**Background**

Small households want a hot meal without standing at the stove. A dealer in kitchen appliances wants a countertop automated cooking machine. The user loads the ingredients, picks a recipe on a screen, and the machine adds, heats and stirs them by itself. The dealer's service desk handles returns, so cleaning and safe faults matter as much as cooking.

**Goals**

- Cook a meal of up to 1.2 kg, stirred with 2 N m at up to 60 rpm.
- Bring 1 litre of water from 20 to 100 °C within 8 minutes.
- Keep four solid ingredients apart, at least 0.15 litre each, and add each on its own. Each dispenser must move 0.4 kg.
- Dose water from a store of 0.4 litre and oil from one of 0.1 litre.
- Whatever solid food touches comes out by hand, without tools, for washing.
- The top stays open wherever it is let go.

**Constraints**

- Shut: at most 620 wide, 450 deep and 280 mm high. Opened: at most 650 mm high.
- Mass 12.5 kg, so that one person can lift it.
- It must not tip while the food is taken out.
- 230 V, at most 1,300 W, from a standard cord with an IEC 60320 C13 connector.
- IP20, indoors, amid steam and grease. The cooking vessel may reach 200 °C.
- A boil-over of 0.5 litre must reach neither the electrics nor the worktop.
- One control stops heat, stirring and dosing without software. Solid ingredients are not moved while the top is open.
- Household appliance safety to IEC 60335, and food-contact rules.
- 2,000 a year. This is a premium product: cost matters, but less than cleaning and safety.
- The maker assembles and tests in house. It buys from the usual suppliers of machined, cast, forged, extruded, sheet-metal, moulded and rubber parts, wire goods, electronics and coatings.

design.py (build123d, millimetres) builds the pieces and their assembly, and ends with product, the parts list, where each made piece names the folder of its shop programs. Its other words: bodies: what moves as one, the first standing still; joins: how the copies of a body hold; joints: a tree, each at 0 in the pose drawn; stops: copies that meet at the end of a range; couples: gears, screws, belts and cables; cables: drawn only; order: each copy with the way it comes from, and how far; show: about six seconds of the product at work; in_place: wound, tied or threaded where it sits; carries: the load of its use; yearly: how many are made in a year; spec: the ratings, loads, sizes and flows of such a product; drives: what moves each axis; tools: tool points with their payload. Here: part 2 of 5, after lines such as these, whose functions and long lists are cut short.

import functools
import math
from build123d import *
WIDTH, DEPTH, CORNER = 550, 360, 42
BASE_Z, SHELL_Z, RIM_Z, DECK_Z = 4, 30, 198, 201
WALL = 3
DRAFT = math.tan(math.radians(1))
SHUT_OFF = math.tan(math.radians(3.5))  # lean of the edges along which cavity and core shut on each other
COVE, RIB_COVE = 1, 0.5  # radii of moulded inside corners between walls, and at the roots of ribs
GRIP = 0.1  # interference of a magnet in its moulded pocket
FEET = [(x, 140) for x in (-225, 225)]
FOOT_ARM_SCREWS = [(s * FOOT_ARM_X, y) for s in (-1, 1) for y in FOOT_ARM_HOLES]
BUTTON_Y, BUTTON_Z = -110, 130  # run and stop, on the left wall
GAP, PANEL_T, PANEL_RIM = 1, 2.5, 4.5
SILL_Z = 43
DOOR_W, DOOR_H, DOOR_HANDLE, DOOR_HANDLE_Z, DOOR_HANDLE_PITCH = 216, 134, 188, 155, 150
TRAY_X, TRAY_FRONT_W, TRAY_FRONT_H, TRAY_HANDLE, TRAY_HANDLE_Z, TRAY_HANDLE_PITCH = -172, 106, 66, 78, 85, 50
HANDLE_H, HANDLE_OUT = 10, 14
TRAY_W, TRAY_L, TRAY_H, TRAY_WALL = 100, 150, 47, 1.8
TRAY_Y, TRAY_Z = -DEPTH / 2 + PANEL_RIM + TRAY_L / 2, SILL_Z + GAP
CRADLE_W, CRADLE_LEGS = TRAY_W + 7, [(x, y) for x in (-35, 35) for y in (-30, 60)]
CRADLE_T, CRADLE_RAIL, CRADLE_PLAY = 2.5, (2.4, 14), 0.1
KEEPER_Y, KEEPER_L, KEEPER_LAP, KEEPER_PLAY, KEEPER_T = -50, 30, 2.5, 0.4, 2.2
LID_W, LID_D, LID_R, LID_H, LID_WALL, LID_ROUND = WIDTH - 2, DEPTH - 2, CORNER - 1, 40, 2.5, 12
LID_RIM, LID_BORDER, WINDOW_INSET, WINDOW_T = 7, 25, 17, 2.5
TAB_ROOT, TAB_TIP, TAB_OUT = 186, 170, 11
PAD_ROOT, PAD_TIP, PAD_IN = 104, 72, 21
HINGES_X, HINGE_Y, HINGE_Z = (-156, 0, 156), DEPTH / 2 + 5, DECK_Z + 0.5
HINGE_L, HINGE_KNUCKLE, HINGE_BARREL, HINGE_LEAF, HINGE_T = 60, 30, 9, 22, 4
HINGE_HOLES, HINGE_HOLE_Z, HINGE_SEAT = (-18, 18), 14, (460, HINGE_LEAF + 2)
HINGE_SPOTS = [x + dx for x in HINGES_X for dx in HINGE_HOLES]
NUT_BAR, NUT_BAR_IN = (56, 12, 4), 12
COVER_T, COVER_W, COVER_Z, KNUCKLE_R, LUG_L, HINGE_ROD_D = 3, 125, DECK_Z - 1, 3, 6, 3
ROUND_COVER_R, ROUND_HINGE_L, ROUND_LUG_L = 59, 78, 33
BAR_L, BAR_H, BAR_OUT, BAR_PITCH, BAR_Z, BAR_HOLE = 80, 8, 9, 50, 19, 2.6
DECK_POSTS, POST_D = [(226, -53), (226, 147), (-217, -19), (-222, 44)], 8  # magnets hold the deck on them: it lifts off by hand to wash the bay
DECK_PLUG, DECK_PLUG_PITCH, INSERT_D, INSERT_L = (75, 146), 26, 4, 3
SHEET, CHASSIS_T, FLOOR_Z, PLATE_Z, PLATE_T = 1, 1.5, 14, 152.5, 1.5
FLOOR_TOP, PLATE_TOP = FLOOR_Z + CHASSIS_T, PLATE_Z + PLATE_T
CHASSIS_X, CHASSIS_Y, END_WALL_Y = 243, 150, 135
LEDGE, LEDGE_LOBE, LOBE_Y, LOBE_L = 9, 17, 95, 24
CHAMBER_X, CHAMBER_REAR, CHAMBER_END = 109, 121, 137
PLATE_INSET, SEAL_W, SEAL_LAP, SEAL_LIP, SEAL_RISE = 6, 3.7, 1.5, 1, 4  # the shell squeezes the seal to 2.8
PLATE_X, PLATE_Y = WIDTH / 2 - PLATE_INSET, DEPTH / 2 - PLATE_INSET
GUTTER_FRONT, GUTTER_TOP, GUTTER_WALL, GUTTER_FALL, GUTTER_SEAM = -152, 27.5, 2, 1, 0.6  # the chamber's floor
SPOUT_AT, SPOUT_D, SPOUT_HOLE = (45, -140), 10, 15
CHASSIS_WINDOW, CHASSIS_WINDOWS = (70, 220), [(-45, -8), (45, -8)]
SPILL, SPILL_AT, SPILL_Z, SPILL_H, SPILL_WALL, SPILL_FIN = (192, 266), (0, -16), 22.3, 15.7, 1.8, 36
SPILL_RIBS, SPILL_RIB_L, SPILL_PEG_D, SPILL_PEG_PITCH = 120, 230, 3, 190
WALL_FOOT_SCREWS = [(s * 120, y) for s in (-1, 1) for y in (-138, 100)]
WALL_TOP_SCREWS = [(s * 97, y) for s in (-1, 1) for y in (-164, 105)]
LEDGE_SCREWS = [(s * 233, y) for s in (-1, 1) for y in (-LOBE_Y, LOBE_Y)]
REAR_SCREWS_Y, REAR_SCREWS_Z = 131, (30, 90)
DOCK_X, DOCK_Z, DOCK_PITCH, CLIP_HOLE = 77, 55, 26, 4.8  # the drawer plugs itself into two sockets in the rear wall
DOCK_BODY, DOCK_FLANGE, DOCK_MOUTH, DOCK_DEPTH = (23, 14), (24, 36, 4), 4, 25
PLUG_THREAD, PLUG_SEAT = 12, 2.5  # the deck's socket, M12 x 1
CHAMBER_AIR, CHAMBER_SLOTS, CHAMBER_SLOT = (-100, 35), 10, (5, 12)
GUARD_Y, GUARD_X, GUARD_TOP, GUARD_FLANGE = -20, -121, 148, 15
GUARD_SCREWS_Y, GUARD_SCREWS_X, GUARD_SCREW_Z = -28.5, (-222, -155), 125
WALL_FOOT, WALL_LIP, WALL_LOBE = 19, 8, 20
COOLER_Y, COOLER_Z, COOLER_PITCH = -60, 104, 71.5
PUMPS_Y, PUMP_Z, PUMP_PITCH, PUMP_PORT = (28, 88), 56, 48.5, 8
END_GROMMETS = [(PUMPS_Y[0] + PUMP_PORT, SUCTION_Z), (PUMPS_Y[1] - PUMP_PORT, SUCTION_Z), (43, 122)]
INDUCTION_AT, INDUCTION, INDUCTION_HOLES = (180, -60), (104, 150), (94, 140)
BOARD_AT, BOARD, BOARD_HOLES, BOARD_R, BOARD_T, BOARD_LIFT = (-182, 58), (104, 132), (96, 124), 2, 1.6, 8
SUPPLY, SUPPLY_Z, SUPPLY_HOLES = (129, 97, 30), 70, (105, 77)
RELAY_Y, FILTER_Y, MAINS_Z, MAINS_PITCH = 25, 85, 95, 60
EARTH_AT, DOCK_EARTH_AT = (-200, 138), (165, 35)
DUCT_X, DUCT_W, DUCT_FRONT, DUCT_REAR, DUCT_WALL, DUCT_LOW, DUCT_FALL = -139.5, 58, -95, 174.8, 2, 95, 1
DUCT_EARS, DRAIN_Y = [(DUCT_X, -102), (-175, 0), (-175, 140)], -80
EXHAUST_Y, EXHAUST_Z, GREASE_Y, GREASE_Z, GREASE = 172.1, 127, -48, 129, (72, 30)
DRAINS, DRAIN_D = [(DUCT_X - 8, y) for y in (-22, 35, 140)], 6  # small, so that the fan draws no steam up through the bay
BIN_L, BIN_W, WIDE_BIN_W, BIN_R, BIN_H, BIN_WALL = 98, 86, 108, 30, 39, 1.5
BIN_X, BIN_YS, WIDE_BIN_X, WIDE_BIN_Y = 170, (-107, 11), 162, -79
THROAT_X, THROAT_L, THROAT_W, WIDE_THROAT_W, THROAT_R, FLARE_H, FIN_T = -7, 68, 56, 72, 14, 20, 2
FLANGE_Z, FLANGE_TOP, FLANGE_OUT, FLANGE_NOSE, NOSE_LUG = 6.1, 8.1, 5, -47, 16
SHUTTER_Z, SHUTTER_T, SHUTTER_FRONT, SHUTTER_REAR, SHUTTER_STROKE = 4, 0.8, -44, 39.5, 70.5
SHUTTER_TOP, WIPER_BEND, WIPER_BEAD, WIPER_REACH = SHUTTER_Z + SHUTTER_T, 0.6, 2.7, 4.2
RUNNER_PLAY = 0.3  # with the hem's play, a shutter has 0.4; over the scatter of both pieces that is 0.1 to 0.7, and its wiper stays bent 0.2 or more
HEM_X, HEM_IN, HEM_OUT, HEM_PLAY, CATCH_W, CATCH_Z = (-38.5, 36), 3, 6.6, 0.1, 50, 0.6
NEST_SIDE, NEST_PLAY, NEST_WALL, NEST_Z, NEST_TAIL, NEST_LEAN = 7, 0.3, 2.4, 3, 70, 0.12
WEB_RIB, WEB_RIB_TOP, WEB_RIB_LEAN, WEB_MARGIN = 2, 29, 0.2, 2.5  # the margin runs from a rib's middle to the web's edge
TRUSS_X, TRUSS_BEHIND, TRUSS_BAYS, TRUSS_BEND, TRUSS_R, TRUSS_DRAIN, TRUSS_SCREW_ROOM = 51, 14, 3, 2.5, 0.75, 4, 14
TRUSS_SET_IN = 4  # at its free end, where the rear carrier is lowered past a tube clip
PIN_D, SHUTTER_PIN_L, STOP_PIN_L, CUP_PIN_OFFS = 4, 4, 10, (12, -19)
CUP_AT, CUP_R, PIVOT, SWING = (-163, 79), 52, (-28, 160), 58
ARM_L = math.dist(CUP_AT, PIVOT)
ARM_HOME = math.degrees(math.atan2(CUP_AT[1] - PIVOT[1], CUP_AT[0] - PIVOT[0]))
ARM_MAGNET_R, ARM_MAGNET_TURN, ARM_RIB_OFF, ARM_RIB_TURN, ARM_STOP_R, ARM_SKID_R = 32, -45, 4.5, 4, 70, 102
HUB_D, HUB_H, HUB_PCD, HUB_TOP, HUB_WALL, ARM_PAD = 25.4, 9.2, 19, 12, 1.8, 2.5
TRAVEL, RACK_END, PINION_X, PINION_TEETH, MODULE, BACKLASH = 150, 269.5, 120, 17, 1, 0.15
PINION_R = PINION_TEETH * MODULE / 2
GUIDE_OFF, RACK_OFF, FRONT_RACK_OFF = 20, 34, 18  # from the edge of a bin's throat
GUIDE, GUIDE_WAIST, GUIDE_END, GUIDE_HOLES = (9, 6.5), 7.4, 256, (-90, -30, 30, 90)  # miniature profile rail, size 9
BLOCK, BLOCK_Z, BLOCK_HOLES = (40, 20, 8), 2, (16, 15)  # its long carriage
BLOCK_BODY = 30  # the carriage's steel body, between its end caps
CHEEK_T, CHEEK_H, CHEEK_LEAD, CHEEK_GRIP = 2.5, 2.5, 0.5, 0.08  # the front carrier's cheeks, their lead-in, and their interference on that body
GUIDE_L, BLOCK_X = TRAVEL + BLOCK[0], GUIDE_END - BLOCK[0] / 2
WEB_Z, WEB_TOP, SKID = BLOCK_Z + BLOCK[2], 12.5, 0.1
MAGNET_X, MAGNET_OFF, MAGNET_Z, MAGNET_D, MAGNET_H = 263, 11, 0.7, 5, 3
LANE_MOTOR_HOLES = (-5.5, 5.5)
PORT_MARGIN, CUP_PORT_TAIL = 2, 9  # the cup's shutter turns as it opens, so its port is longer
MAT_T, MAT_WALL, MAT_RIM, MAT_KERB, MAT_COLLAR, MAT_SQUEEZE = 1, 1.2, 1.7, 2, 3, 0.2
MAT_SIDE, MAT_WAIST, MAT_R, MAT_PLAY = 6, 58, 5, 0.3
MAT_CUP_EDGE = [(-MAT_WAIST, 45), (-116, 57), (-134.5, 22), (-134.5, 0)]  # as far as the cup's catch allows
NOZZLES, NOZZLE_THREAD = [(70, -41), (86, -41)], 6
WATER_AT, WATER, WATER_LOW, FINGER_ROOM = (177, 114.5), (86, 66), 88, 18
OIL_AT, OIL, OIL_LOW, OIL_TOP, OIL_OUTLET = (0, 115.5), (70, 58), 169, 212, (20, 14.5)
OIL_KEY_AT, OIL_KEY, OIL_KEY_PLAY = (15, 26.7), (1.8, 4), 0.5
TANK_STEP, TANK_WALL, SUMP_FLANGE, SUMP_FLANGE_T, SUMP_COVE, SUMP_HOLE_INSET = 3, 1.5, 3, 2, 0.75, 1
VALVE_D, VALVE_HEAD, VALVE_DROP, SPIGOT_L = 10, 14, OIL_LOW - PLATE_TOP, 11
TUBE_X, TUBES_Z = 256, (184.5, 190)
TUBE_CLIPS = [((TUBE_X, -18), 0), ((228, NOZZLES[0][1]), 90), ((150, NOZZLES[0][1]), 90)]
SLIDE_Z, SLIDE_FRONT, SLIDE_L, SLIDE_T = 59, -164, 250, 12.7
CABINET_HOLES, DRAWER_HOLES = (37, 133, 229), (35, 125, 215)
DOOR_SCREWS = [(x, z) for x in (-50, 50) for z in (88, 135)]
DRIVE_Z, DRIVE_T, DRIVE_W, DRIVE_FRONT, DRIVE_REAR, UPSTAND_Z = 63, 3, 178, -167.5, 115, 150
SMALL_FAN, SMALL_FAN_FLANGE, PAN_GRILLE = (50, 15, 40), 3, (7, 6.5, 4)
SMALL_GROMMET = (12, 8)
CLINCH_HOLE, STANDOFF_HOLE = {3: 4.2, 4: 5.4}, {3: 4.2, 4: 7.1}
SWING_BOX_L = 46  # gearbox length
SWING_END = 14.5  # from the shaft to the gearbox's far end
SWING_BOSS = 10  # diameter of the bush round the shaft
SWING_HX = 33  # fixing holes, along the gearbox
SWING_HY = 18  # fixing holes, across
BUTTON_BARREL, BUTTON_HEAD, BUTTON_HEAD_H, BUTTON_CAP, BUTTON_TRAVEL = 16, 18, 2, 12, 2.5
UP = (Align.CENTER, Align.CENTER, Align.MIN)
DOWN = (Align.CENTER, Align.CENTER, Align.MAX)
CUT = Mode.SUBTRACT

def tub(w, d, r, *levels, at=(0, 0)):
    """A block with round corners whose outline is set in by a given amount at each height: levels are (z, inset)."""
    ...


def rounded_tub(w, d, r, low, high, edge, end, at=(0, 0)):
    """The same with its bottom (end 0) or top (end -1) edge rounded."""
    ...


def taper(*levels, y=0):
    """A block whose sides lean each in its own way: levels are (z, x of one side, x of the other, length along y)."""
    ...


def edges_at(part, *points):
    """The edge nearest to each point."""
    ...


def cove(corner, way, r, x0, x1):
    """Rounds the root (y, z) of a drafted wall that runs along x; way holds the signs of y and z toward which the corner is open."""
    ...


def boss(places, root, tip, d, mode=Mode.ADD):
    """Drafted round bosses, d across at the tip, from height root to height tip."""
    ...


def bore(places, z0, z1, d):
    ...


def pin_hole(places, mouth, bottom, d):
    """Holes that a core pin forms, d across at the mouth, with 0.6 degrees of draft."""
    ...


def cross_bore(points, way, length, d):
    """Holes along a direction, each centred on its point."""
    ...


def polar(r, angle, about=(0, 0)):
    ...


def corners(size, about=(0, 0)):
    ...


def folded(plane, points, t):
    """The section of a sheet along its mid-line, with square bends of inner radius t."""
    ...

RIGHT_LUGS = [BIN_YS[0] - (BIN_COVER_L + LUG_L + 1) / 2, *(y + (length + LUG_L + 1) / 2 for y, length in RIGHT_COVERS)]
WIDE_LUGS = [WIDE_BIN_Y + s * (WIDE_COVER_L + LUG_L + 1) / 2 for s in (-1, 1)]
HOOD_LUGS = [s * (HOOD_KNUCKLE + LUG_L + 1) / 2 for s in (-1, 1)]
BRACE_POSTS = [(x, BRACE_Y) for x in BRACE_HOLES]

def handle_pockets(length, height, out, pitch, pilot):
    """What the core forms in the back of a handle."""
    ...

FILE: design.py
def handle(length, height, out, pitch, pilot):
    """A bar that stands out along z from its panel."""
    with BuildPart() as bar:
        with BuildSketch():
            RectangleRounded(length, height, 2.5)
        with BuildSketch(Plane.XY.offset(out)):
            RectangleRounded(length - 5, height - 0.6, 2.5)
        loft(ruled=True)
        fillet(bar.edges().group_by(Axis.Z)[-1], 2)
        add(handle_pockets(length, height, out, pitch, pilot), mode=CUT)
    return bar.part


DOOR_HANDLE_SIZES = (DOOR_HANDLE, HANDLE_H, HANDLE_OUT, DOOR_HANDLE_PITCH, 2.3)
TRAY_HANDLE_SIZES = (TRAY_HANDLE, HANDLE_H, HANDLE_OUT, TRAY_HANDLE_PITCH, 2.3)
HOOD_BAR_SIZES = (BAR_L, BAR_H, BAR_OUT, BAR_PITCH, 1.7)


def make_door_handle():
    return handle(*DOOR_HANDLE_SIZES)


def make_tray_handle():
    return handle(*TRAY_HANDLE_SIZES)


def make_hood_bar():
    return handle(*HOOD_BAR_SIZES)


def panel(w, h):
    """A drawer front with its face on z = 0, its foot on y = 0 and its rim behind."""
    size, at = (w - 2 * GAP, h - 2 * GAP), (0, h / 2)
    with BuildPart() as front:
        add(tub(*size, 1.5, (-PANEL_RIM, 0.1), (0, 0), at=at))
        add(tub(size[0] - 4, size[1] - 4, 1, (-PANEL_RIM, 0), (-PANEL_T, 0.1), at=at), mode=CUT)
    return front.part


def make_door():
    posts, reach = [(x, z - SILL_Z) for x, z in DOOR_SCREWS], DEPTH / 2 + DRIVE_FRONT
    with BuildPart() as door:
        add(panel(DOOR_W, DOOR_H))
        for y in sorted({y for _, y in posts}):
            add(tub(DOOR_W - 40, 1.5, 0, (-reach + 2, 0.15), (-PANEL_T, 0), at=(0, y)))
        boss(posts, -PANEL_T, -reach, 6.2)
        pin_hole(posts, -reach, -PANEL_T, 2.3)
        bore([(s * DOOR_HANDLE_PITCH / 2, DOOR_HANDLE_Z - SILL_Z) for s in (-1, 1)], -PANEL_T, 0, 3.2)
    return door.part


def make_tray_front():
    posts = [(s * TRAY_HANDLE_PITCH / 2, TRAY_HANDLE_Z - SILL_Z) for s in (-1, 1)]
    with BuildPart() as front:
        add(panel(TRAY_FRONT_W, TRAY_FRONT_H))
        boss(posts, -PANEL_T, -PANEL_RIM, 6.5)
        bore(posts, -PANEL_RIM, 0, 3.2)
    return front.part


def tray_room():
    return rounded_tub(TRAY_W, TRAY_L, 8, (TRAY_WALL, TRAY_WALL + 0.5), (TRAY_H, TRAY_WALL), 1.5, 0)


def make_tray():  # catches the condensate
    with BuildPart() as tray:
        add(rounded_tub(TRAY_W, TRAY_L, 8, (0, 0.5), (TRAY_H, 0), 3, 0))
        add(tray_room(), mode=CUT)
        cross_bore([(s * TRAY_HANDLE_PITCH / 2, -TRAY_L / 2, TRAY_HANDLE_Z - TRAY_Z) for s in (-1, 1)], (0, 1, 0), 8, 3.2)
    return tray.part


CRADLE_FOOT = FLOOR_Z + CHASSIS_T - TRAY_Z


def leg_hollows():
    with BuildPart() as hollows:
        boss(CRADLE_LEGS, 0, CRADLE_FOOT + 10, 4)
    return hollows.part


KEEPER_Z = TRAY_H + KEEPER_PLAY


def keeper_blocks(*levels):
    """A block on each side of the tray, whose ends spread toward the floor: levels are (z, inner side, outer side), from the tray's wall outward."""
    return [
        taper(*[(z, s * (TRAY_W / 2 + inner), s * (TRAY_W / 2 + outer), KEEPER_L + 2 * (KEEPER_Z - z) * SHUT_OFF) for z, inner, outer in levels], y=KEEPER_Y)
        for s in (-1, 1)
    ]


def keeper_hollows():
    """What lies under the keepers' lips, down through the cradle's floor."""
    reach = KEEPER_LAP + 1.5
    return keeper_blocks((-CRADLE_T, -reach - (KEEPER_Z + CRADLE_T) * SHUT_OFF, 0.8), (KEEPER_Z, -reach, 0.3))


def make_cradle():  # the tray slides in it
    (rail_t, rail_h), side, out = CRADLE_RAIL, TRAY_W / 2 + CRADLE_PLAY, (CRADLE_W - TRAY_W) / 2
    with BuildPart() as cradle:
        with Locations((0, 2)):
            Box(CRADLE_W, TRAY_L + 1, CRADLE_T, align=DOWN)
        for s in (-1, 1):
            add(tub(rail_t, TRAY_L + 1, 0, (0, 0), (rail_h, 0.25), at=(s * (side + rail_t / 2), 2)))
        add(tub(TRAY_W + 2, 2.9, 0, (0, 0), (rail_h, 0.25), at=(0, TRAY_L / 2 + 1.05)))
        fillet(edges_at(cradle, (-side, 0, 0), (side, 0, 0), (0, TRAY_L / 2, 0), *[(s * side, TRAY_L / 2, rail_h / 2) for s in (-1, 1)]), COVE)
        add([cove((s * (side + rail_t), 0), (s, 1), COVE, 2 - TRAY_L / 2, 2 + TRAY_L / 2) for s in (-1, 1)], rotation=(0, 0, 90))
        add(keeper_blocks((0, -KEEPER_LAP, out), (KEEPER_Z + KEEPER_T, 0.5 - KEEPER_LAP, out - 0.5)))  # keepers reach over the tray's rim, so that it stays level when it is pulled out
        add(keeper_hollows(), mode=CUT)
        boss(CRADLE_LEGS, -CRADLE_T, CRADLE_FOOT, 7.5)
        fillet(cradle.edges().filter_by(GeomType.CIRCLE).filter_by_position(Axis.Z, -CRADLE_T - 0.1, -CRADLE_T + 0.1), COVE)
        add(leg_hollows(), mode=CUT)
        pin_hole(CRADLE_LEGS, CRADLE_FOOT, CRADLE_FOOT + 10, 2.3)
    return cradle.part


# Lid, drawn shut, with its rim on z = 0

LID_LEAN = 1  # draft of the lid's walls over their height
WINDOW_Z = LID_H - LID_WALL - WINDOW_T
LINER_BOND = 0.1  # glue line to the window; the gates on this edge are shaved flush before bonding
LINER_H, LINER_WALL, LINER_LIP = WINDOW_Z - LINER_BOND, 2.4, 6
LID_HOLE_Z = HINGE_Z - DECK_Z + HINGE_HOLE_Z


def lid_room():
    return rounded_tub(LID_W, LID_D, LID_R, (0, LID_WALL), (LID_H - LID_WALL, LID_WALL + LID_LEAN), LID_ROUND - LID_WALL, -1)


def window_opening():
    return tub(LID_W, LID_D, LID_R, (LID_H - LID_WALL, LID_BORDER - 0.1), (LID_H, LID_BORDER))


def make_lid_frame():
    with BuildPart() as frame:
        add(rounded_tub(LID_W, LID_D, LID_R, (0, 0), (LID_H, LID_LEAN), LID_ROUND, -1))
        with BuildSketch() as tab:
            with Locations((0, 1 - LID_D / 2)):
                Trapezoid(TAB_ROOT, TAB_OUT + 1, math.degrees(math.atan2(TAB_OUT + 1, (TAB_ROOT - TAB_TIP) / 2)), rotation=180, align=(Align.CENTER, Align.MIN))
            fillet(tab.vertices().group_by(Axis.Y)[0], 6)
        extrude(amount=WALL)
        with BuildSketch(Plane.XZ.offset(-DEPTH / 2)):
            Trapezoid(*HINGE_SEAT, 89, align=(Align.CENTER, Align.MIN))
        extrude(amount=2.5)  # seat for the hinges, which thickens the rear wall
        add(lid_room(), mode=CUT)
        add(window_opening(), mode=CUT)
        for x in [x + side for x in HINGE_SPOTS for side in (-4.5, 4.5)]:  # ribs that the nut bars bear on
            with BuildSketch(Plane.XY.offset(LINER_LIP + 1)), Locations((x, DEPTH / 2 - NUT_BAR_IN)):
                Rectangle(1.2, NUT_BAR_IN - 3, align=(Align.CENTER, Align.MIN))
            with BuildSketch(Plane.XY.offset(LID_H - LID_ROUND + 6)), Locations((x, DEPTH / 2 - NUT_BAR_IN - 0.25)):
                Rectangle(1.8, NUT_BAR_IN - 4, align=(Align.CENTER, Align.MIN))
            with BuildSketch(Plane.XY.offset(LID_H - 2)), Locations((x, DEPTH / 2 - NUT_BAR_IN - 0.3)):
                Rectangle(1.9, NUT_BAR_IN - 8, align=(Align.CENTER, Align.MIN))
            loft(ruled=True)
        cross_bore([(x, DEPTH / 2, LID_HOLE_Z) for x in HINGE_SPOTS], (0, 1, 0), 10, 4.5)
    return frame.part


def liner_opening(grow, low=0):
    """The funnel inside the lid, less the three hinge pads."""
    slope = (LID_BORDER - LID_RIM) / LINER_H
    with BuildPart() as opening:
        add(tub(LID_W, LID_D, LID_R, (low, LID_RIM - 1.12 * grow + slope * low), (LINER_H, LID_BORDER - 1.12 * grow)))
        for x in HINGES_X:
            for z in (0, LINER_H):
                inward, out = PAD_IN - grow + z * DRAFT, z * DRAFT - grow / 2
                with BuildSketch(Plane.XY.offset(z)), Locations((x, LID_D / 2)):
                    Polygon((-PAD_ROOT / 2 - out, 0), (-PAD_TIP / 2 - out, -inward), (PAD_TIP / 2 + out, -inward), (PAD_ROOT / 2 + out, 0), align=None)
            loft(ruled=True, mode=CUT)
    return opening.part


def make_lid_liner():
    seam, lean = LID_WALL + 0.05, LID_LEAN * LINER_LIP / (LID_H - LID_WALL)
    with BuildPart() as liner:
        add(tub(LID_W, LID_D, LID_R, (0, seam), (LINER_LIP, seam + lean)))
        add(tub(LID_W, LID_D, LID_R, (LINER_WALL, seam + 1.8), (LINER_LIP, seam + 1.6)), mode=CUT)
        add(liner_opening(LINER_WALL, LINER_WALL))
        add(liner_opening(0), mode=CUT)
        with BuildSketch(), Locations(*[(x, DEPTH / 2 - NUT_BAR_IN - NUT_BAR[2] / 2 - 0.1) for x in HINGES_X]):
            RectangleRounded(HINGE_L, NUT_BAR[2] + 0.6, 1)
        extrude(amount=LINER_WALL, mode=CUT)  # the nut bars go in here
    return liner.part


def make_window():
    with BuildPart() as window:
        with BuildSketch():
            RectangleRounded(LID_W - 2 * WINDOW_INSET, LID_D - 2 * WINDOW_INSET, LID_R - WINDOW_INSET)
        extrude(amount=WINDOW_T)
    return window.part


@functools.cache
def make_nut_bar():
    with BuildPart() as bar:
        Box(*NUT_BAR, align=UP)
        bore([(x, 0) for x in HINGE_HOLES], 0, NUT_BAR[2], 4)
    return bar.part


def rod(d, length):
    with BuildPart() as bar:
        Cylinder(d / 2, length)
    return bar.part


RIGHT_ROD_L, WIDE_ROD_L, HOOD_ROD_L = (lugs[-1] - lugs[0] + LUG_L for lugs in (RIGHT_LUGS, WIDE_LUGS, HOOD_LUGS))


def make_right_hinge_rod():
    return rod(HINGE_ROD_D, RIGHT_ROD_L)


def make_wide_hinge_rod():
    return rod(HINGE_ROD_D, WIDE_ROD_L)


def make_round_hinge_rod():
    return rod(HINGE_ROD_D, ROUND_HINGE_L)


def make_hood_hinge_rod():
    return rod(HINGE_ROD_D, HOOD_ROD_L)


# Chassis and chamber

END_WALL_X = CHASSIS_X - CHASSIS_T
BOARD_POSTS, INDUCTION_POSTS = corners(BOARD_HOLES, BOARD_AT), corners(INDUCTION_HOLES, INDUCTION_AT)
CRADLE_SCREWS = [(TRAY_X + x, TRAY_Y + y) for x, y in CRADLE_LEGS]
COOLER_SCREWS = corners((COOLER_PITCH, COOLER_PITCH), (COOLER_Y, COOLER_Z))
PUMP_SCREWS = [(y + s * PUMP_PITCH / 2, PUMP_Z) for y in PUMPS_Y for s in (-1, 1)]
MAINS_SCREWS = [(y, MAINS_Z + s * MAINS_PITCH / 2) for y in (RELAY_Y, FILTER_Y) for s in (-1, 1)]
SUPPLY_SCREWS = corners(SUPPLY_HOLES, (0, SUPPLY_Z))
DOCK_SCREWS = corners((2 * DOCK_X, DOCK_PITCH), (0, DOCK_Z))
GUARD_SCREWS, GUARD_SIDE_SCREW = [(x, GUARD_SCREWS_Y) for x in GUARD_SCREWS_X], [(GUARD_SCREWS_Y, GUARD_SCREW_Z)]


def side_holes(x, places, d):
    cross_bore([(x, y, z) for y, z in places], (1, 0, 0), 3, d)


def make_chassis():
    x, low, high = CHASSIS_X - CHASSIS_T / 2, FLOOR_Z + CHASSIS_T / 2, PLATE_Z - CHASSIS_T / 2
    with BuildPart() as chassis:
        section = folded(Plane.XZ, [(LEDGE_LOBE - CHASSIS_X, high), (-x, high), (-x, low), (x, low), (x, high), (CHASSIS_X - LEDGE_LOBE, high)], CHASSIS_T)
        extrude(section, amount=END_WALL_Y, both=True)
        with BuildSketch(Plane.XY.offset(PLATE_Z)), GridLocations(0, 2 * LOBE_Y, 1, 3):
            RectangleRounded(2 * (CHASSIS_X - LEDGE), 2 * LOBE_Y - LOBE_L, 4)
        extrude(amount=-CHASSIS_T, mode=CUT)  # lets a driver down to the boards' screws
        with BuildSketch(Plane.XY.offset(FLOOR_Z)):
            RectangleRounded(2 * CHASSIS_X - 10, 2 * CHASSIS_Y, 12)
        extrude(amount=CHASSIS_T)
        with BuildSketch(Plane.XY.offset(FLOOR_Z)), Locations(INDUCTION_AT):
            RectangleRounded(80, 116, 8)
        extrude(amount=CHASSIS_T, mode=CUT)  # the air leaves here, past the induction module
        with BuildSketch(Plane.XY.offset(FLOOR_Z)), Locations(*CHASSIS_WINDOWS):
            RectangleRounded(*CHASSIS_WINDOW, 8)
        extrude(amount=CHASSIS_T, mode=CUT)  # the chamber has a floor of its own
        bore([SPOUT_AT], FLOOR_Z, FLOOR_TOP, SPOUT_HOLE)
        bore(FEET + FOOT_ARM_SCREWS, FLOOR_Z, FLOOR_TOP, CLINCH_HOLE[4])
        bore(WALL_FOOT_SCREWS, FLOOR_Z, FLOOR_TOP, CLINCH_HOLE[3])
        bore(BOARD_POSTS + INDUCTION_POSTS, FLOOR_Z, FLOOR_TOP, STANDOFF_HOLE[3])
        bore(CRADLE_SCREWS, FLOOR_Z, FLOOR_TOP, 3.2)
        bore([EARTH_AT, DOCK_EARTH_AT], FLOOR_Z, FLOOR_TOP, 4)
        bore(GUARD_SCREWS, FLOOR_Z, FLOOR_TOP, 3.4)
        bore(LEDGE_SCREWS, PLATE_Z - CHASSIS_T, PLATE_Z, CLINCH_HOLE[3])
        side_holes(x, [(COOLER_Y, COOLER_Z)], 76)
        side_holes(x, COOLER_SCREWS, CLINCH_HOLE[4])
        side_holes(x, [(y, PUMP_Z) for y in PUMPS_Y], 29)
        side_holes(x, PUMP_SCREWS, CLINCH_HOLE[3])
        side_holes(x, END_GROMMETS, SMALL_GROMMET[0])
        side_holes(-x, MAINS_SCREWS, CLINCH_HOLE[3])
        side_holes(-x, GUARD_SIDE_SCREW, 3.4)
        side_holes(-x, [(BUTTON_Y, BUTTON_Z)], BUTTON_BARREL + 8)
    return chassis.part


def make_guard():  # keeps a hand that comes in through the tray's opening from the mains wiring
    t, left, floor = CHASSIS_T, CHASSIS_T / 2 - END_WALL_X, FLOOR_TOP + CHASSIS_T / 2
    with BuildPart() as guard:
        with BuildSketch(Plane.XZ.offset(-GUARD_Y)):
            low, edge, notch = floor + 1.5 * t, left + 1.5 * t, (DUCT_X - DUCT_W / 2 - 3, DUCT_LOW - 2)
            Polygon((edge, low), (GUARD_X, low), (GUARD_X, notch[1]), notch, (notch[0], GUARD_TOP), (edge, GUARD_TOP), align=None)
        extrude(amount=t / 2, both=True)
        foot = folded(Plane.YZ.offset(left + 6), [(GUARD_Y - GUARD_FLANGE, floor), (GUARD_Y, floor), (GUARD_Y, floor + 10)], t)
        extrude(foot, amount=100, dir=(1, 0, 0))
        side = folded(Plane.XY.offset(GUARD_TOP), [(left, GUARD_Y - GUARD_FLANGE), (left, GUARD_Y), (left + 10, GUARD_Y)], t)
        extrude(side, amount=2 * (GUARD_TOP - GUARD_SCREW_Z), dir=(0, 0, -1))
        bore(GUARD_SCREWS, FLOOR_TOP, FLOOR_TOP + t, CLINCH_HOLE[3])
        side_holes(left, GUARD_SIDE_SCREW, CLINCH_HOLE[3])
    return guard.part


def chamber_wall(side):
    x, low, high = side * (CHAMBER_X + SHEET / 2), FLOOR_TOP + SHEET / 2, PLATE_Z - SHEET / 2
    lobes = sorted({y for _, y in WALL_TOP_SCREWS})
    with BuildPart() as wall:
        section = folded(Plane.XZ.offset(PLATE_Y), [(side * (CHAMBER_X + WALL_FOOT), low), (x, low), (x, high), (side * (CHAMBER_X - WALL_LOBE), high)], SHEET)
        extrude(section, amount=PLATE_Y + CHAMBER_END, dir=(0, 1, 0))
        with Locations((x, 2 - CHASSIS_Y, SHELL_Z + 6)):  # clears the base and the shell's flange
            Box(60, 60, 60, align=(Align.CENTER, Align.MAX, Align.MAX), mode=CUT)
        with BuildSketch(Plane.XY.offset(PLATE_Z)), Locations((0, sum(lobes) / 2)):
            RectangleRounded(2 * (CHAMBER_X - WALL_LIP), lobes[1] - lobes[0] - 20, 5)
        extrude(amount=-SHEET, mode=CUT)
        bore([p for p in WALL_FOOT_SCREWS if p[0] * side > 0], FLOOR_TOP, FLOOR_TOP + SHEET, 3.4)
        bore([p for p in WALL_TOP_SCREWS if p[0] * side > 0], PLATE_Z - SHEET, PLATE_Z, CLINCH_HOLE[3])
        side_holes(x, [(SLIDE_FRONT + y, SLIDE_Z) for y in CABINET_HOLES], CLINCH_HOLE[4])
        side_holes(x, [(REAR_SCREWS_Y, z) for z in REAR_SCREWS_Z], 3.4)
    return wall.part


def make_right_wall():
    return chamber_wall(1)


def make_left_wall():
    with BuildPart() as wall:
        add(chamber_wall(-1))
        with BuildSketch(Plane.YZ.offset(-CHAMBER_X)):
            with Locations((GREASE_Y, GREASE_Z)):
                RectangleRounded(*GREASE, 3)
            with Locations(CHAMBER_AIR), GridLocations(CHAMBER_SLOT[0] + 2, 0, CHAMBER_SLOTS, 1):
                RectangleRounded(*CHAMBER_SLOT, 1)  # cool air for the coil's fan
        extrude(amount=-SHEET, mode=CUT)
    return wall.part


def make_rear_wall():
    x, y = CHAMBER_X - SHEET / 2, CHAMBER_REAR + SHEET / 2
    with BuildPart() as wall:
        section = folded(Plane.XY.offset(FLOOR_TOP + 2 * SHEET), [(-x, CHAMBER_END), (-x, y), (x, y), (x, CHAMBER_END)], SHEET)
        extrude(section, amount=PLATE_Z - FLOOR_TOP - 4 * SHEET, dir=(0, 0, 1))
        for side in (-1, 1):
            side_holes(side * x, [(REAR_SCREWS_Y, z) for z in REAR_SCREWS_Z], CLINCH_HOLE[3])
        cross_bore([(px, y, pz) for px, pz in SUPPLY_SCREWS + DOCK_SCREWS], (0, 1, 0), 3, 3.4)
        with BuildSketch(Plane.XZ.offset(-y)), Locations((-DOCK_X, DOCK_Z), (DOCK_X, DOCK_Z)):
            RectangleRounded(DOCK_BODY[0] + 0.4, DOCK_BODY[1] + 0.4, 2)
        extrude(amount=SHEET, both=True, mode=CUT)
    return wall.part


def gutter_z(y):
    """The underside of the chamber's floor, which falls to the chassis's front edge."""
    return FLOOR_TOP + (y + CHASSIS_Y) * math.tan(math.radians(GUTTER_FALL))


def gutter_block(wall):
    """The outside of the chamber's floor (wall 0) or its room."""
    size, at = (2 * CHAMBER_X, CHAMBER_REAR - GUTTER_FRONT), (0, (CHAMBER_REAR + GUTTER_FRONT) / 2)
    with BuildPart() as block:
        add(tub(*size, 4 + GUTTER_SEAM, (FLOOR_Z, GUTTER_SEAM + wall + 0.25), (GUTTER_TOP, GUTTER_SEAM + wall), at=at))
        split(bisect_by=Plane((0, 0, gutter_z(0) + wall)).rotated((GUTTER_FALL, 0, 0)))
        fillet(block.faces().sort_by(Axis.Z)[0].edges(), 3 - wall)
    return block.part


def make_chamber_floor():  # sealed to the three walls with silicone; what the spill pan cannot hold runs through its spout onto the bench, clear of the electrics
    foot_y, pegs = CHAMBER_REAR - 8, corners((SPILL[0] + SPILL_PEG_D + 1, SPILL_PEG_PITCH), SPILL_AT)
    with BuildPart() as floor:
        add(gutter_block(0))
        add(gutter_block(GUTTER_WALL), mode=CUT)
        with BuildPart():
            for s in (-1, 1):  # level ribs for the spill pan, and pegs that keep it under the drawer's drains
                add(tub(1.4, SPILL_RIB_L, 0, (FLOOR_TOP, 0), (SPILL_Z, 0.12), at=(s * SPILL_RIBS / 2, SPILL_AT[1])))
            boss(pegs, FLOOR_TOP, GUTTER_TOP - 0.5, SPILL_PEG_D)
            split(bisect_by=Plane((0, 0, gutter_z(0) + GUTTER_WALL / 2)).rotated((GUTTER_FALL, 0, 0)))
        add(tub(SPILL[0], 1.6, 0, (FLOOR_TOP, 0.1), (gutter_z(foot_y) + GUTTER_WALL / 2, 0), at=(0, foot_y)))
        boss([SPOUT_AT], FLOOR_TOP + GUTTER_WALL / 2, BASE_Z - 1, SPOUT_D + 2 * GUTTER_WALL)
        pin_hole([SPOUT_AT], BASE_Z - 1, SPILL_Z, SPOUT_D)
    return floor.part


def spill_room():
    return rounded_tub(*SPILL, 8, (SPILL_WALL, SPILL_WALL + 0.3), (SPILL_H, SPILL_WALL), 4 - SPILL_WALL, 0)


def make_spill_pan():  # holds 0.7 L of what boils over; once the drawer is unhooked it lifts out through the door
    with BuildPart() as pan:
        add(rounded_tub(*SPILL, 8, (0, 0.3), (SPILL_H, 0), 4, 0))
        add(spill_room(), mode=CUT)
        add(tub(SPILL_WALL, SPILL_FIN, 0, (SPILL_WALL / 2, 0), (SPILL_H - 1, 0.2), at=(0, SPILL_FIN - SPILL[1] / 2)))  # a fin to lift it by
    return pan.part


def duct_block(wall):
    """The duct's outside (wall 0) or its room, with a floor that falls toward the drain."""
    size, at = (DUCT_W, DUCT_REAR - DUCT_FRONT), (DUCT_X, (DUCT_REAR + DUCT_FRONT) / 2)
    with BuildPart() as block:
        add(tub(*size, 4, (DUCT_LOW - 2, wall + 0.65), (PLATE_Z, wall), at=at))
        split(bisect_by=Plane((0, DUCT_FRONT, DUCT_LOW + wall)).rotated((DUCT_FALL, 0, 0)))
        fillet(block.faces().sort_by(Axis.Z)[0].edges(), COVE + DUCT_WALL - wall)
    return block.part


FAN_FOOT = EXHAUST_Z - SMALL_FAN[0] / 2


def duct_notches():
    """Openings for the steam at the fan and at the grease filter, and for the fan's lead."""
    side, through = (DUCT_W - DUCT_WALL) / 2, 2 * DUCT_WALL
    return [
        tub(w, d, 0, (sill, 0), (PLATE_Z, (sill - PLATE_Z) * SHUT_OFF), at=at)
        for w, d, sill, at in (
            (41, through, FAN_FOOT + 2, (DUCT_X, DUCT_REAR - DUCT_WALL / 2)),
            (through, GREASE[0] + 3, GREASE_Z - GREASE[1] / 2 - 2, (DUCT_X + side, GREASE_Y)),
            (through, 3.3, PLATE_Z - 6, (DUCT_X - side, EXHAUST_Y - 7.5)),
        )
    ]


def make_duct():
    half, rib_foot = DUCT_W / 2, DUCT_LOW + 6.2
    with BuildPart() as duct:
        add(duct_block(0))
        with BuildSketch(Plane.XY.offset(PLATE_Z)):
            with Locations(*DUCT_EARS):
                RectangleRounded(15, 15.5, 3)
        extrude(amount=-2.5)
        add(duct_block(DUCT_WALL), mode=CUT)
        for s in (-1, 1):  # the fan drops in behind these ribs
            add(tub(5.5, 2.4, 0, (rib_foot, 0), (PLATE_Z - 2, 0.5), at=(DUCT_X + s * (half - 3.8), EXHAUST_Y - 16.3)))
        add(tub(DUCT_W - 4, 3, 0, (rib_foot, 0), (FAN_FOOT, 0.05), at=(DUCT_X, EXHAUST_Y - 7.5)))
        add(duct_notches(), mode=CUT)
        boss([(DUCT_X, DRAIN_Y)], DUCT_LOW + 1, DUCT_LOW - 2.5, 9)
        bore([(DUCT_X, DRAIN_Y)], DUCT_LOW - 3, DUCT_LOW + 4, 6)
        bore(DUCT_EARS, PLATE_Z - 2.5, PLATE_Z, 3.4)
    return duct.part


def tank_room(size, low, seat, top):
    with BuildPart() as room:
        lean = (top - seat) * DRAFT
        add(tub(*size, 12, (seat + TANK_WALL, TANK_WALL + lean), (top, TANK_WALL)))
        add(rounded_tub(*size, 12, (low + TANK_WALL, TANK_WALL + TANK_STEP + (top - low) * DRAFT), (seat + TANK_WALL, TANK_WALL + TANK_STEP + lean), 1.5, 0))
    return room.part

def tank(size, low, seat, top, outlet):
    """An open tank that hangs by its shoulder, with a hole for its valve."""
    with BuildPart() as body:
        lean = (top - seat) * DRAFT
        add(tub(*size, 12, (seat, lean), (top, 0)))
        add(rounded_tub(*size, 12, (low, TANK_STEP + (top - low) * DRAFT), (seat, TANK_STEP + lean), 3, 0))
        add(tank_room(size, low, seat, top), mode=CUT)
        bore([outlet], low, low + TANK_WALL, VALVE_D + 0.2)
    return body.part


SUMP_TOP, SUMP_FLOOR = PLATE_TOP + SUMP_FLANGE_T, WATER_LOW - VALVE_DROP
WATER_SIZES = (WATER, WATER_LOW, SUMP_TOP, COVER_Z - 0.5)
OIL_SIZES = (OIL, OIL_LOW, DECK_Z, OIL_TOP)


def make_water_tank():
    return tank(*WATER_SIZES, (0, 0))


def make_oil_tank():
    with BuildPart() as body:
        add(tank(*OIL_SIZES, OIL_OUTLET))
        add(tub(*OIL_KEY, 0, (OIL_LOW + 3, 0.3), (DECK_Z, 0), at=OIL_KEY_AT))  # turned round, the tank stands on this key, 29 too high for the hood to shut
    return body.part


def sump_block(wall):
    """The sump's outside (wall 0) or its room."""
    low, inset = SUMP_FLOOR - TANK_WALL + wall, TANK_STEP - TANK_WALL + 0.25 + wall
    return rounded_tub(*WATER, 12, (low, inset + (SUMP_TOP - low) * DRAFT), (SUMP_TOP, inset), 3 - wall, 0)


def make_sump():  # closes the slide plate under the water tank
    with BuildPart() as sump:
        add(sump_block(0))
        add(tub(*WATER, 12, (PLATE_TOP, 0.05 - SUMP_FLANGE), (SUMP_TOP, -SUMP_FLANGE)))
        fillet(sump.faces().filter_by(Plane.XY).sort_by(Axis.Z)[1].inner_wires()[0].edges(), SUMP_COVE)
        add(sump_block(TANK_WALL), mode=CUT)
        bore([(0, 0)], SUMP_FLOOR - TANK_WALL, SUMP_FLOOR, VALVE_D + 0.2)
    return sump.part


# Dispensers. A lane's origin is the middle of its bin on the slide plate; +x points outward, +y to the rack.
# Each bin lifts out with its own floor, a shutter. Near the pot a pin holds the shutter back, and at home another pushes it shut.

LANES = [  # place, distance of the bin from the middle, width of its throat, and y of the guide rail and of the rack's pitch line
    (Location((BIN_X, BIN_YS[0], PLATE_TOP)), BIN_X, THROAT_W, -THROAT_W / 2 - GUIDE_OFF, THROAT_W / 2 + FRONT_RACK_OFF),
    (Location((BIN_X, BIN_YS[1], PLATE_TOP)), BIN_X, THROAT_W, THROAT_W / 2 + GUIDE_OFF, THROAT_W / 2 + RACK_OFF),
    (Location((-WIDE_BIN_X, WIDE_BIN_Y, PLATE_TOP), 180), WIDE_BIN_X, WIDE_THROAT_W, WIDE_THROAT_W / 2 + GUIDE_OFF, WIDE_THROAT_W / 2 + RACK_OFF),
]
GUIDES = [place * Location((GUIDE_END - GUIDE_L / 2 - home, guide)) for place, home, _, guide, _ in LANES]
BLOCKS = [place * Location((TRAVEL / 2, 0)) for place in GUIDES]
PINIONS = [place * Location((PINION_X - home, rack + PINION_R)) for place, home, _, _, rack in LANES]
ARM_PLACE, ARM_NEST = Location((*PIVOT, PLATE_TOP), ARM_HOME), Location((ARM_L, 0), -90)
ARM_END = ARM_PLACE * Rotation(0, 0, SWING)
NESTS = [*(lane[0] for lane in LANES), ARM_PLACE * ARM_NEST]
HUB_HOLES = [polar(HUB_PCD / 2, a) for a in (0, 120, 240)]
OIL_DROP = (OIL_AT[0] + OIL_OUTLET[0], OIL_AT[1] + OIL_OUTLET[1])
TUBE_RISERS = [(TUBE_X, PUMPS_Y[1] + s * PUMP_PORT) for s in (-1, 1)]


def spots(places, *at):
    """Where the points at lie on the slide plate, for each place in turn."""
    return [tuple((place * Location(p)).position)[:2] for place in places for p in at]


SHUT_PIN_X, OPEN_PIN_X = SHUTTER_REAR + NEST_PLAY + PIN_D / 2, SHUTTER_REAR - SHUTTER_T + SHUTTER_STROKE - PIN_D / 2
SHUTTER_PINS = [  # for each bin, the pin that shuts it and the one that opens it
    *spots(NESTS[:3], (SHUT_PIN_X, 0), (OPEN_PIN_X - TRAVEL, 0)),
    *spots(NESTS[3:], (SHUT_PIN_X, CUP_PIN_OFFS[0])), *spots([ARM_END * ARM_NEST], (OPEN_PIN_X, CUP_PIN_OFFS[1])),
]
STOP_PINS = [  # at both ends of each rail, and where the arm's ribs stand at both ends of its swing
    *spots(GUIDES, *((s * (GUIDE_L + PIN_D) / 2, 0) for s in (1, -1))),
    *(spots([place * Location((0, s * ARM_RIB_OFF), s * ARM_RIB_TURN)], (ARM_STOP_R, s * (1 + PIN_D / 2)))[0] for place, s in ((ARM_PLACE, -1), (ARM_END, 1))),
]
GUIDE_SCREWS = spots(GUIDES, *((x, 0) for x in GUIDE_HOLES))
PINION_SPOTS, LANE_MOTOR_SPOTS = spots(PINIONS, (0, 0)), spots(PINIONS, *((x, 0) for x in LANE_MOTOR_HOLES))
SWING_HOLES = corners((SWING_HX, SWING_HY), (SWING_END - SWING_BOX_L / 2, 0))
SWING_SPOTS = [(PIVOT[0] - x, PIVOT[1] - y) for x, y in SWING_HOLES]


def ports(grow):
    """The two openings through which the load falls into the pot: they lie under the throats at the end of their strokes."""
    ends = [(place * Location((THROAT_X - TRAVEL, 0)), THROAT_L, w) for place, _, w, _, _ in LANES]
    ends.append((ARM_END * ARM_NEST * Location((THROAT_X + CUP_PORT_TAIL / 2, 0)), THROAT_L + CUP_PORT_TAIL, THROAT_W))
    out = PORT_MARGIN + grow
    with BuildSketch() as openings:
        for place, length, w in ends:
            with Locations(Location((0, 0, -PLATE_TOP)) * place):
                RectangleRounded(length + 2 * out, w + 2 * out, THROAT_R + out)
    return openings.sketch


def mat_outline(inset):
    """It reaches along each lane as far as a throat is ever open, and stops just short of the shutters' catches."""
    catch, half = OPEN_PIN_X + PIN_D / 2 - TRAVEL - MAT_PLAY, THROAT_W / 2 + MAT_SIDE
    (front, rear), right, left = BIN_YS, BIN_X + catch, -WIDE_BIN_X - catch
    wide = [WIDE_BIN_Y + s * (WIDE_THROAT_W / 2 + MAT_SIDE) for s in (1, -1)]
    with BuildSketch() as outline:
        Polygon(
            (-MAT_WAIST, front - half), (right, front - half), (right, front + half), (MAT_WAIST, front + half), (MAT_WAIST, rear - half), (right, rear - half),
            (right, rear + half), *MAT_CUP_EDGE, (left, wide[0]), (left, wide[1]), (-MAT_WAIST, wide[1]), align=None,
        )
        fillet(outline.vertices(), MAT_R)
        offset(amount=-inset)
        with Locations(*SHUTTER_PINS[1:6:2]):
            Circle(PIN_D / 2 + MAT_PLAY + inset, mode=CUT)
    return outline.sketch


def make_drip_mat():  # takes what drips from the open throats, and peels out for washing; its kerbs stand above its rim, so nothing runs back into the pot
    with BuildPart() as mat:
        extrude(mat_outline(0), amount=MAT_RIM)
        extrude(Plane.XY.offset(MAT_T) * mat_outline(MAT_WALL), amount=MAT_RIM, mode=CUT)
        extrude(Plane.XY.offset(-MAT_COLLAR) * ports(MAT_WALL), amount=MAT_COLLAR + MAT_KERB)
        extrude(ports(0), amount=MAT_COLLAR, both=True, mode=CUT)
    return mat.part


def make_slide_plate():  # roofs the pot, and parts the wet side from the electrics; what it is rinsed with drains into the duct, and so into the tray
    with BuildPart() as plate:
        with BuildSketch(Plane.XY.offset(PLATE_Z)):
            RectangleRounded(2 * PLATE_X, 2 * PLATE_Y, CORNER - PLATE_INSET)
            add(ports(MAT_WALL - MAT_SQUEEZE), mode=CUT)
            with Locations(WATER_AT):
                RectangleRounded(WATER[0] - 2 * SUMP_HOLE_INSET, WATER[1] - 2 * SUMP_HOLE_INSET, 12 - SUMP_HOLE_INSET, mode=CUT)
        extrude(amount=PLATE_T)
        for places, d in (
            (WALL_TOP_SCREWS + LEDGE_SCREWS + SWING_SPOTS, 3.4),
            (GUIDE_SCREWS, 4.3),
            (SHUTTER_PINS + STOP_PINS, PIN_D),
            (BRACE_POSTS, STANDOFF_HOLE[3]),
            ([at for at, _ in TUBE_CLIPS], CLIP_HOLE),
            (LANE_MOTOR_SPOTS, 2.3),
            (PINION_SPOTS, 6.2),
            (NOZZLES, NOZZLE_THREAD + 0.2),
            (DUCT_EARS + DECK_POSTS, 3),
            (DRAINS, DRAIN_D),
            ([PIVOT], SWING_BOSS + 1),
            ([OIL_DROP], VALVE_D + 0.2),
            ([DECK_PLUG], PLUG_THREAD + 0.2),
            (TUBE_RISERS, SMALL_GROMMET[0]),
        ):
            bore(places, PLATE_Z, PLATE_TOP, d)
    return plate.part


BIN, WIDE_BIN, CUP = (BIN_L, BIN_W, BIN_R, THROAT_W), (BIN_L, WIDE_BIN_W, BIN_R, WIDE_THROAT_W), (2 * CUP_R, 2 * CUP_R, CUP_R, THROAT_W)


def throat(w, *levels):
    return tub(THROAT_L, w, THROAT_R, *levels, at=(THROAT_X, 0))


def hopper(sizes, wall):
    """A bin's outside (wall 0) or its room: it flares from the throat to the rim."""
    length, width, corner, w = sizes
    knee, out = FLANGE_TOP + wall / 2, BIN_WALL - wall
    with BuildPart() as block:
        add(throat(w, (FLANGE_Z, -out), (knee, -out)))
        add(tub(length, width, corner, (knee + FLARE_H, wall + 0.2), (BIN_H, wall)))
        flats = block.faces().filter_by(Plane.XY).sort_by(Axis.Z)
        loft([flats[1], flats[2]], ruled=True)
    return block.part


def bin_room(sizes):
    with BuildPart() as room:
        add(hopper(sizes, BIN_WALL))
        reach = sizes[0] / 2 - THROAT_X - THROAT_L / 2 - 1
        add(tub(reach, FIN_T, 0, (FLANGE_TOP, 0), (BIN_H, 0.3), at=(sizes[0] / 2 - reach / 2, 0)), mode=CUT)  # a fin to lift the bin by
    return room.part


def bin_body(sizes):
    edge = sizes[3] / 2
    with BuildPart() as body:
        add(hopper(sizes, 0))
        with BuildSketch(Plane.XY.offset(FLANGE_Z)):  # the shutter's hems run on this flange
            side = [(SHUTTER_REAR, edge + FLANGE_OUT), (-SHUTTER_REAR, edge + FLANGE_OUT), (FLANGE_NOSE, edge - 8)]
            Polygon(*side, *[(x, -y) for x, y in side[::-1]], align=None)
        extrude(amount=FLANGE_TOP - FLANGE_Z)
        with Locations(*[(0, s * (edge + HEM_IN + 0.9), FLANGE_Z) for s in (-1, 1)]):
            Box(2 * SHUTTER_REAR, 1.6, FLANGE_Z - SHUTTER_TOP - RUNNER_PLAY, align=DOWN)  # runners, which keep a heavy load off the wiper
        with Locations((SHUTTER_FRONT, 0, FLANGE_Z)):
            Box(2, NOSE_LUG, FLANGE_Z - SHUTTER_Z - 0.2, align=(Align.MAX, Align.CENTER, Align.MAX))  # the shutter's stop
        add(bin_room(sizes), mode=CUT)
    return body.part


def wiper_room(w):
    return throat(w, (SHUTTER_TOP - WIPER_BEND, WIPER_BEAD + 0.15), (SHUTTER_TOP + 0.1, WIPER_REACH), (SHUTTER_TOP + 0.7, WIPER_REACH), (FLANGE_Z, 0))


def wiper(w):
    """A thin lip of 60 Shore A, moulded under a bin's throat and reaching into it. The shutter bends it up by its bead, which has a lead-in on
    both sides: it presses with 3 N (5 at the most), and drags about as much."""
    with BuildPart() as lip:
        add(throat(w, (SHUTTER_TOP - WIPER_BEND, WIPER_BEAD - 0.15), (FLANGE_Z - 0.9, 1.3), (FLANGE_Z - 0.75, -2.4), (FLANGE_Z, -2.5)))
        add(wiper_room(w), mode=CUT)
    return lip.part


def shutter(w):
    t, low, high = SHUTTER_T, SHUTTER_Z + SHUTTER_T / 2, FLANGE_TOP + HEM_PLAY + SHUTTER_T / 2
    side = [(w / 2 + HEM_OUT - t / 2, low), (w / 2 + HEM_OUT - t / 2, high), (w / 2 + HEM_IN, high)]
    with BuildPart() as sheet:
        extrude(folded(Plane.YZ.offset(HEM_X[0]), [*[(-y, z) for y, z in side[::-1]], *side], t), amount=HEM_X[1] - HEM_X[0], dir=(1, 0, 0))
        with BuildSketch(Plane.XY.offset(SHUTTER_Z)), Locations((SHUTTER_FRONT, 0)):
            RectangleRounded(12, w - 2, 2, align=(Align.MIN, Align.CENTER))
        extrude(amount=t)
        catch = folded(Plane.XZ, [(HEM_X[1] - 2, low), (SHUTTER_REAR - t / 2, low), (SHUTTER_REAR - t / 2, CATCH_Z)], t)
        extrude(catch, amount=CATCH_W / 2, both=True)  # the pins meet this catch
    return sheet.part


@functools.cache
def make_bin():
    return bin_body(BIN)


def make_wide_bin():
    return bin_body(WIDE_BIN)


def make_cup():
    return bin_body(CUP)


def make_wiper():
    return wiper(THROAT_W)


def make_wide_wiper():
    return wiper(WIDE_THROAT_W)


@functools.cache
def make_shutter():
    return shutter(THROAT_W)


def make_wide_shutter():
    return shutter(WIDE_THROAT_W)


def make_cup_wiper():
    return wiper(THROAT_W)


NEST_FRONT, NEST_REAR = FLANGE_NOSE - NEST_PLAY, SHUTTER_REAR + NEST_PLAY


def pocket(w):
    """The room for a bin's foot, with a lead-in; the bin's nose lies on two ledges in its front corners. Its back leans, where the shutter leaves."""
    side, levels = w / 2 + NEST_SIDE, ((SHUTTER_Z, 0), (WEB_TOP - 1, 0.1), (WEB_TOP, 1))
    with BuildPart() as room:
        add(taper(*[(z, NEST_FRONT - out, NEST_REAR + max(out, (z - SHUTTER_Z) * SHUT_OFF), 2 * (side + out)) for z, out in levels]))
        fillet(room.edges().filter_by(Axis.X).group_by(Axis.Z)[0], COVE)
        with Locations(*[(SHUTTER_FRONT - NEST_PLAY, s * (NOSE_LUG / 2 + 1 + w / 2), FLANGE_Z) for s in (-1, 1)]):
            Box(6, w, 3, align=(Align.MAX, Align.CENTER, Align.MAX), mode=CUT)
    return room.part


def nest(w):
    """The frame that a bin drops into, still without its pocket: the shutter lies on two ledges, and leaves between the walls at the back."""
    front, width = NEST_FRONT - NEST_WALL, w + 2 * NEST_SIDE
    with BuildPart() as frame:
        add(tub(NEST_TAIL - front, width + 2 * NEST_WALL, 2, (NEST_Z, NEST_LEAN), (WEB_TOP, 0), at=((NEST_TAIL + front) / 2, 0)))
        add(tub(NEST_TAIL, width, 0, (NEST_Z, 0), (WEB_Z, 0.1), at=(NEST_REAR - 0.1 + NEST_TAIL / 2, 0)), mode=CUT)
        fillet(edges_at(frame, *[((NEST_REAR + NEST_TAIL) / 2, s * width / 2, WEB_Z) for s in (-1, 1)]), RIB_COVE)
        with Locations((0, 0, SHUTTER_Z)):
            Box(2 * NEST_TAIL, w + 2, SHUTTER_Z, align=DOWN, mode=CUT)
        add(tub(NEST_WALL, w + 2, 0, (SHUTTER_TOP + 0.5, 0.1), (WEB_Z, 0), at=(NEST_REAR - 0.1 + NEST_WALL / 2, 0)))  # pushes the bin
        fillet(edges_at(frame, (NEST_REAR + NEST_WALL, 0, WEB_Z)), COVE)
    return frame.part


def centroid(*points):
    return tuple(sum(values) / len(points) for values in zip(*points))


def web_rib(a, b, root=WEB_TOP, tip=WEB_RIB_TOP):
    """A drafted rib from point a to point b."""
    return Location(centroid(a, b), math.degrees(math.atan2(b[1] - a[1], b[0] - a[0]))) * tub(math.dist(a, b), WEB_RIB, 0, (root, 0), (tip, WEB_RIB_LEAN))


def ribbed_field(points, way):
    """The block that ribs from point to point enclose: with the ribs (way 1), or the room between them (way -1)."""
    corner = TRUSS_BEND if way > 0 else TRUSS_R + WEB_RIB / 2
    with BuildPart() as field:
        for z, half in ((WEB_TOP, WEB_RIB / 2), (WEB_RIB_TOP, WEB_RIB / 2 - WEB_RIB_LEAN)):
            with BuildSketch(Plane.XY.offset(z)):
                Polygon(*points, align=None)
                offset(amount=-corner)
                offset(amount=corner + way * half)
        loft(ruled=True)
        if way < 0:
            fillet(field.edges().group_by(Axis.Z)[0], RIB_COVE)
    return field.part


def truss(back, free, guide):
    """Adds two cross ribs with a zigzag between them, from the nest's free side to the carriage, against bending and twist. Each cell drains."""
    span = guide - math.copysign(TRUSS_SCREW_ROOM, guide) - free
    knots = [(back - TRUSS_SET_IN, free), *[((TRUSS_X, back)[k % 2], free + span * k / TRUSS_BAYS) for k in range(TRUSS_BAYS + 1)]]
    outline = [knots[2], *knots[:2], (TRUSS_X, guide), (back, guide)]
    with BuildSketch(Plane.XY.offset(WEB_Z)) as floor:
        Polygon(*outline, align=None)
        offset(amount=WEB_MARGIN)
    extrude(floor.sketch, amount=WEB_TOP - WEB_Z)
    add(ribbed_field(outline, 1))
    for points in [*zip(knots, knots[1:], knots[2:]), ((TRUSS_X, guide), *knots[-2:], (back, guide))]:
        add(ribbed_field(points, -1), mode=CUT)
        pin_hole([centroid(*points[:3])], NEST_Z, WEB_TOP, TRUSS_DRAIN)


def magnet_boss(at, low=MAGNET_Z):
    """The pocket opens toward the slide plate, so the magnet cannot leave it."""
    boss([at], WEB_Z, low, MAGNET_D + 3)
    bore([at], low, low + MAGNET_H, MAGNET_D - GRIP)
    pin_hole([at], low + MAGNET_H, WEB_Z, MAGNET_D - 1)


PINION_Z, PINION_H, PINION_BORE = 2.5, 6, 3.1
RACK_PITCH, RACK_TEETH, RACK_ROOT, RACK_BACK = math.pi * MODULE, 50, 1.25 * MODULE, 2.25
RACK_LAST = RACK_END - 1.3
PINION_TURN = math.degrees(((RACK_LAST - RACK_PITCH / 2 - PINION_X + RACK_PITCH / 2) % RACK_PITCH - RACK_PITCH / 2) / PINION_R) - 90


def cheeks():
    """Two cheeks under a carrier's web, which grip the sides of a size 9 carriage."""
    low = WEB_Z - CHEEK_H
    with BuildPart() as seat:
        add(tub(BLOCK_BODY, BLOCK[1] + 2 * CHEEK_T, 0, (low, CHEEK_H * DRAFT), (WEB_Z, 0)))
        add(tub(BLOCK[0], BLOCK[1] - CHEEK_GRIP, 0, (low, -CHEEK_LEAD), (low + CHEEK_LEAD, 0), (WEB_Z, 0)), mode=CUT)
    return seat.part


def carrier(lane):
    _, home, w, guide, rack = lane
    side, root, flank = w / 2 + NEST_SIDE, rack - RACK_ROOT, math.tan(math.radians(20))
    tail, nose, block = RACK_END - home, RACK_LAST - (RACK_TEETH - 0.6) * RACK_PITCH - home, BLOCK_X - home
    half, far = (RACK_PITCH / 2 - BACKLASH) / 2, min(-side, guide - BLOCK[1] / 2 - CHEEK_T)
    spine, free = (NEST_FRONT + WEB_MARGIN, guide), root - WEB_MARGIN if guide < 0 else WEB_MARGIN - side - WEB_RIB
    with BuildPart() as frame:
        add(nest(w))
        with BuildSketch(Plane.XY.offset(WEB_Z)):
            Polygon((nose, root), (nose, side + 1), (NEST_TAIL - 2, side + 1), (NEST_TAIL - 2, 0), (tail, side - 2), (tail, root), align=None)
            if guide < 0:  # a wing over the carriage, where it runs opposite the rack
                under_spine = [(NEST_FRONT, -side - 1), (NEST_FRONT, guide - WEB_MARGIN), (block - BLOCK[0], guide - WEB_MARGIN)]
                Polygon(*under_spine, (block - BLOCK[0] / 2, far), (block + BLOCK[0] / 2, far), (block + BLOCK[0] / 2, -side - 1), align=None)
        extrude(amount=WEB_TOP - WEB_Z)
        truss(block + TRUSS_BEHIND, free, guide)
        add(web_rib(spine, (block, guide)))  # runs from the carriage along the nest, and holds its front up
        add(tub(tail - nose, RACK_BACK, 0, (NEST_Z, 0.13), (WEB_Z, 0), at=((tail + nose) / 2, root - RACK_BACK / 2)))
        fillet(edges_at(frame, (TRUSS_X - WEB_RIB / 2, 0, WEB_TOP), (*spine, WEB_TOP), *[(0, guide + s * WEB_RIB / 2, WEB_TOP) for s in (-1, 1)]), COVE)
        add(cove((root - RACK_BACK, WEB_Z), (-1, -1), RIB_COVE, nose + COVE, tail - COVE))  # under the web the carriage leaves no room for more
        wall = side + NEST_WALL - NEST_LEAN * (WEB_TOP - WEB_Z) / (WEB_TOP - NEST_Z)
        for s in (1, -1) if guide < 0 else (1,):
            add(cove((s * wall, WEB_Z), (s, -1), RIB_COVE, NEST_FRONT, NEST_TAIL - NEST_WALL))
        if guide < 0:  # the rack pushes far off the carriage, and must not turn the carrier on it
            with Locations((block, guide)):
                add(cheeks())
        with BuildSketch(Plane.XY.offset(WEB_Z)), Locations(*[(RACK_LAST - k * RACK_PITCH - home, rack) for k in range(RACK_TEETH)]):
            Polygon(*[(s * (half - y * flank), y) for s, y in ((-1, -1.5 * MODULE), (1, -1.5 * MODULE), (1, MODULE), (-1, MODULE))], align=None)
        extrude(amount=NEST_Z - WEB_Z)
        add(pocket(w), mode=CUT)
        bore(corners(BLOCK_HOLES, (block, guide)), WEB_Z, WEB_TOP, 3.3)
        magnet_boss((MAGNET_X - home, w / 2 + MAGNET_OFF))
    return frame.part


def make_carrier():
    return carrier(LANES[0])


def make_rear_carrier():
    return carrier(LANES[1])


def make_wide_carrier():
    return carrier(LANES[2])


def flatted_bore(d, flat, z0, z1):
    """Cuts a bore with a flat toward +x."""
    with BuildSketch(Plane.XY.offset(z0)) as section:
        Circle(d / 2)
        with Locations((flat + d / 2, 0)):
            Rectangle(d, d, mode=CUT)
    extrude(section.sketch, amount=z1 - z0, mode=CUT)
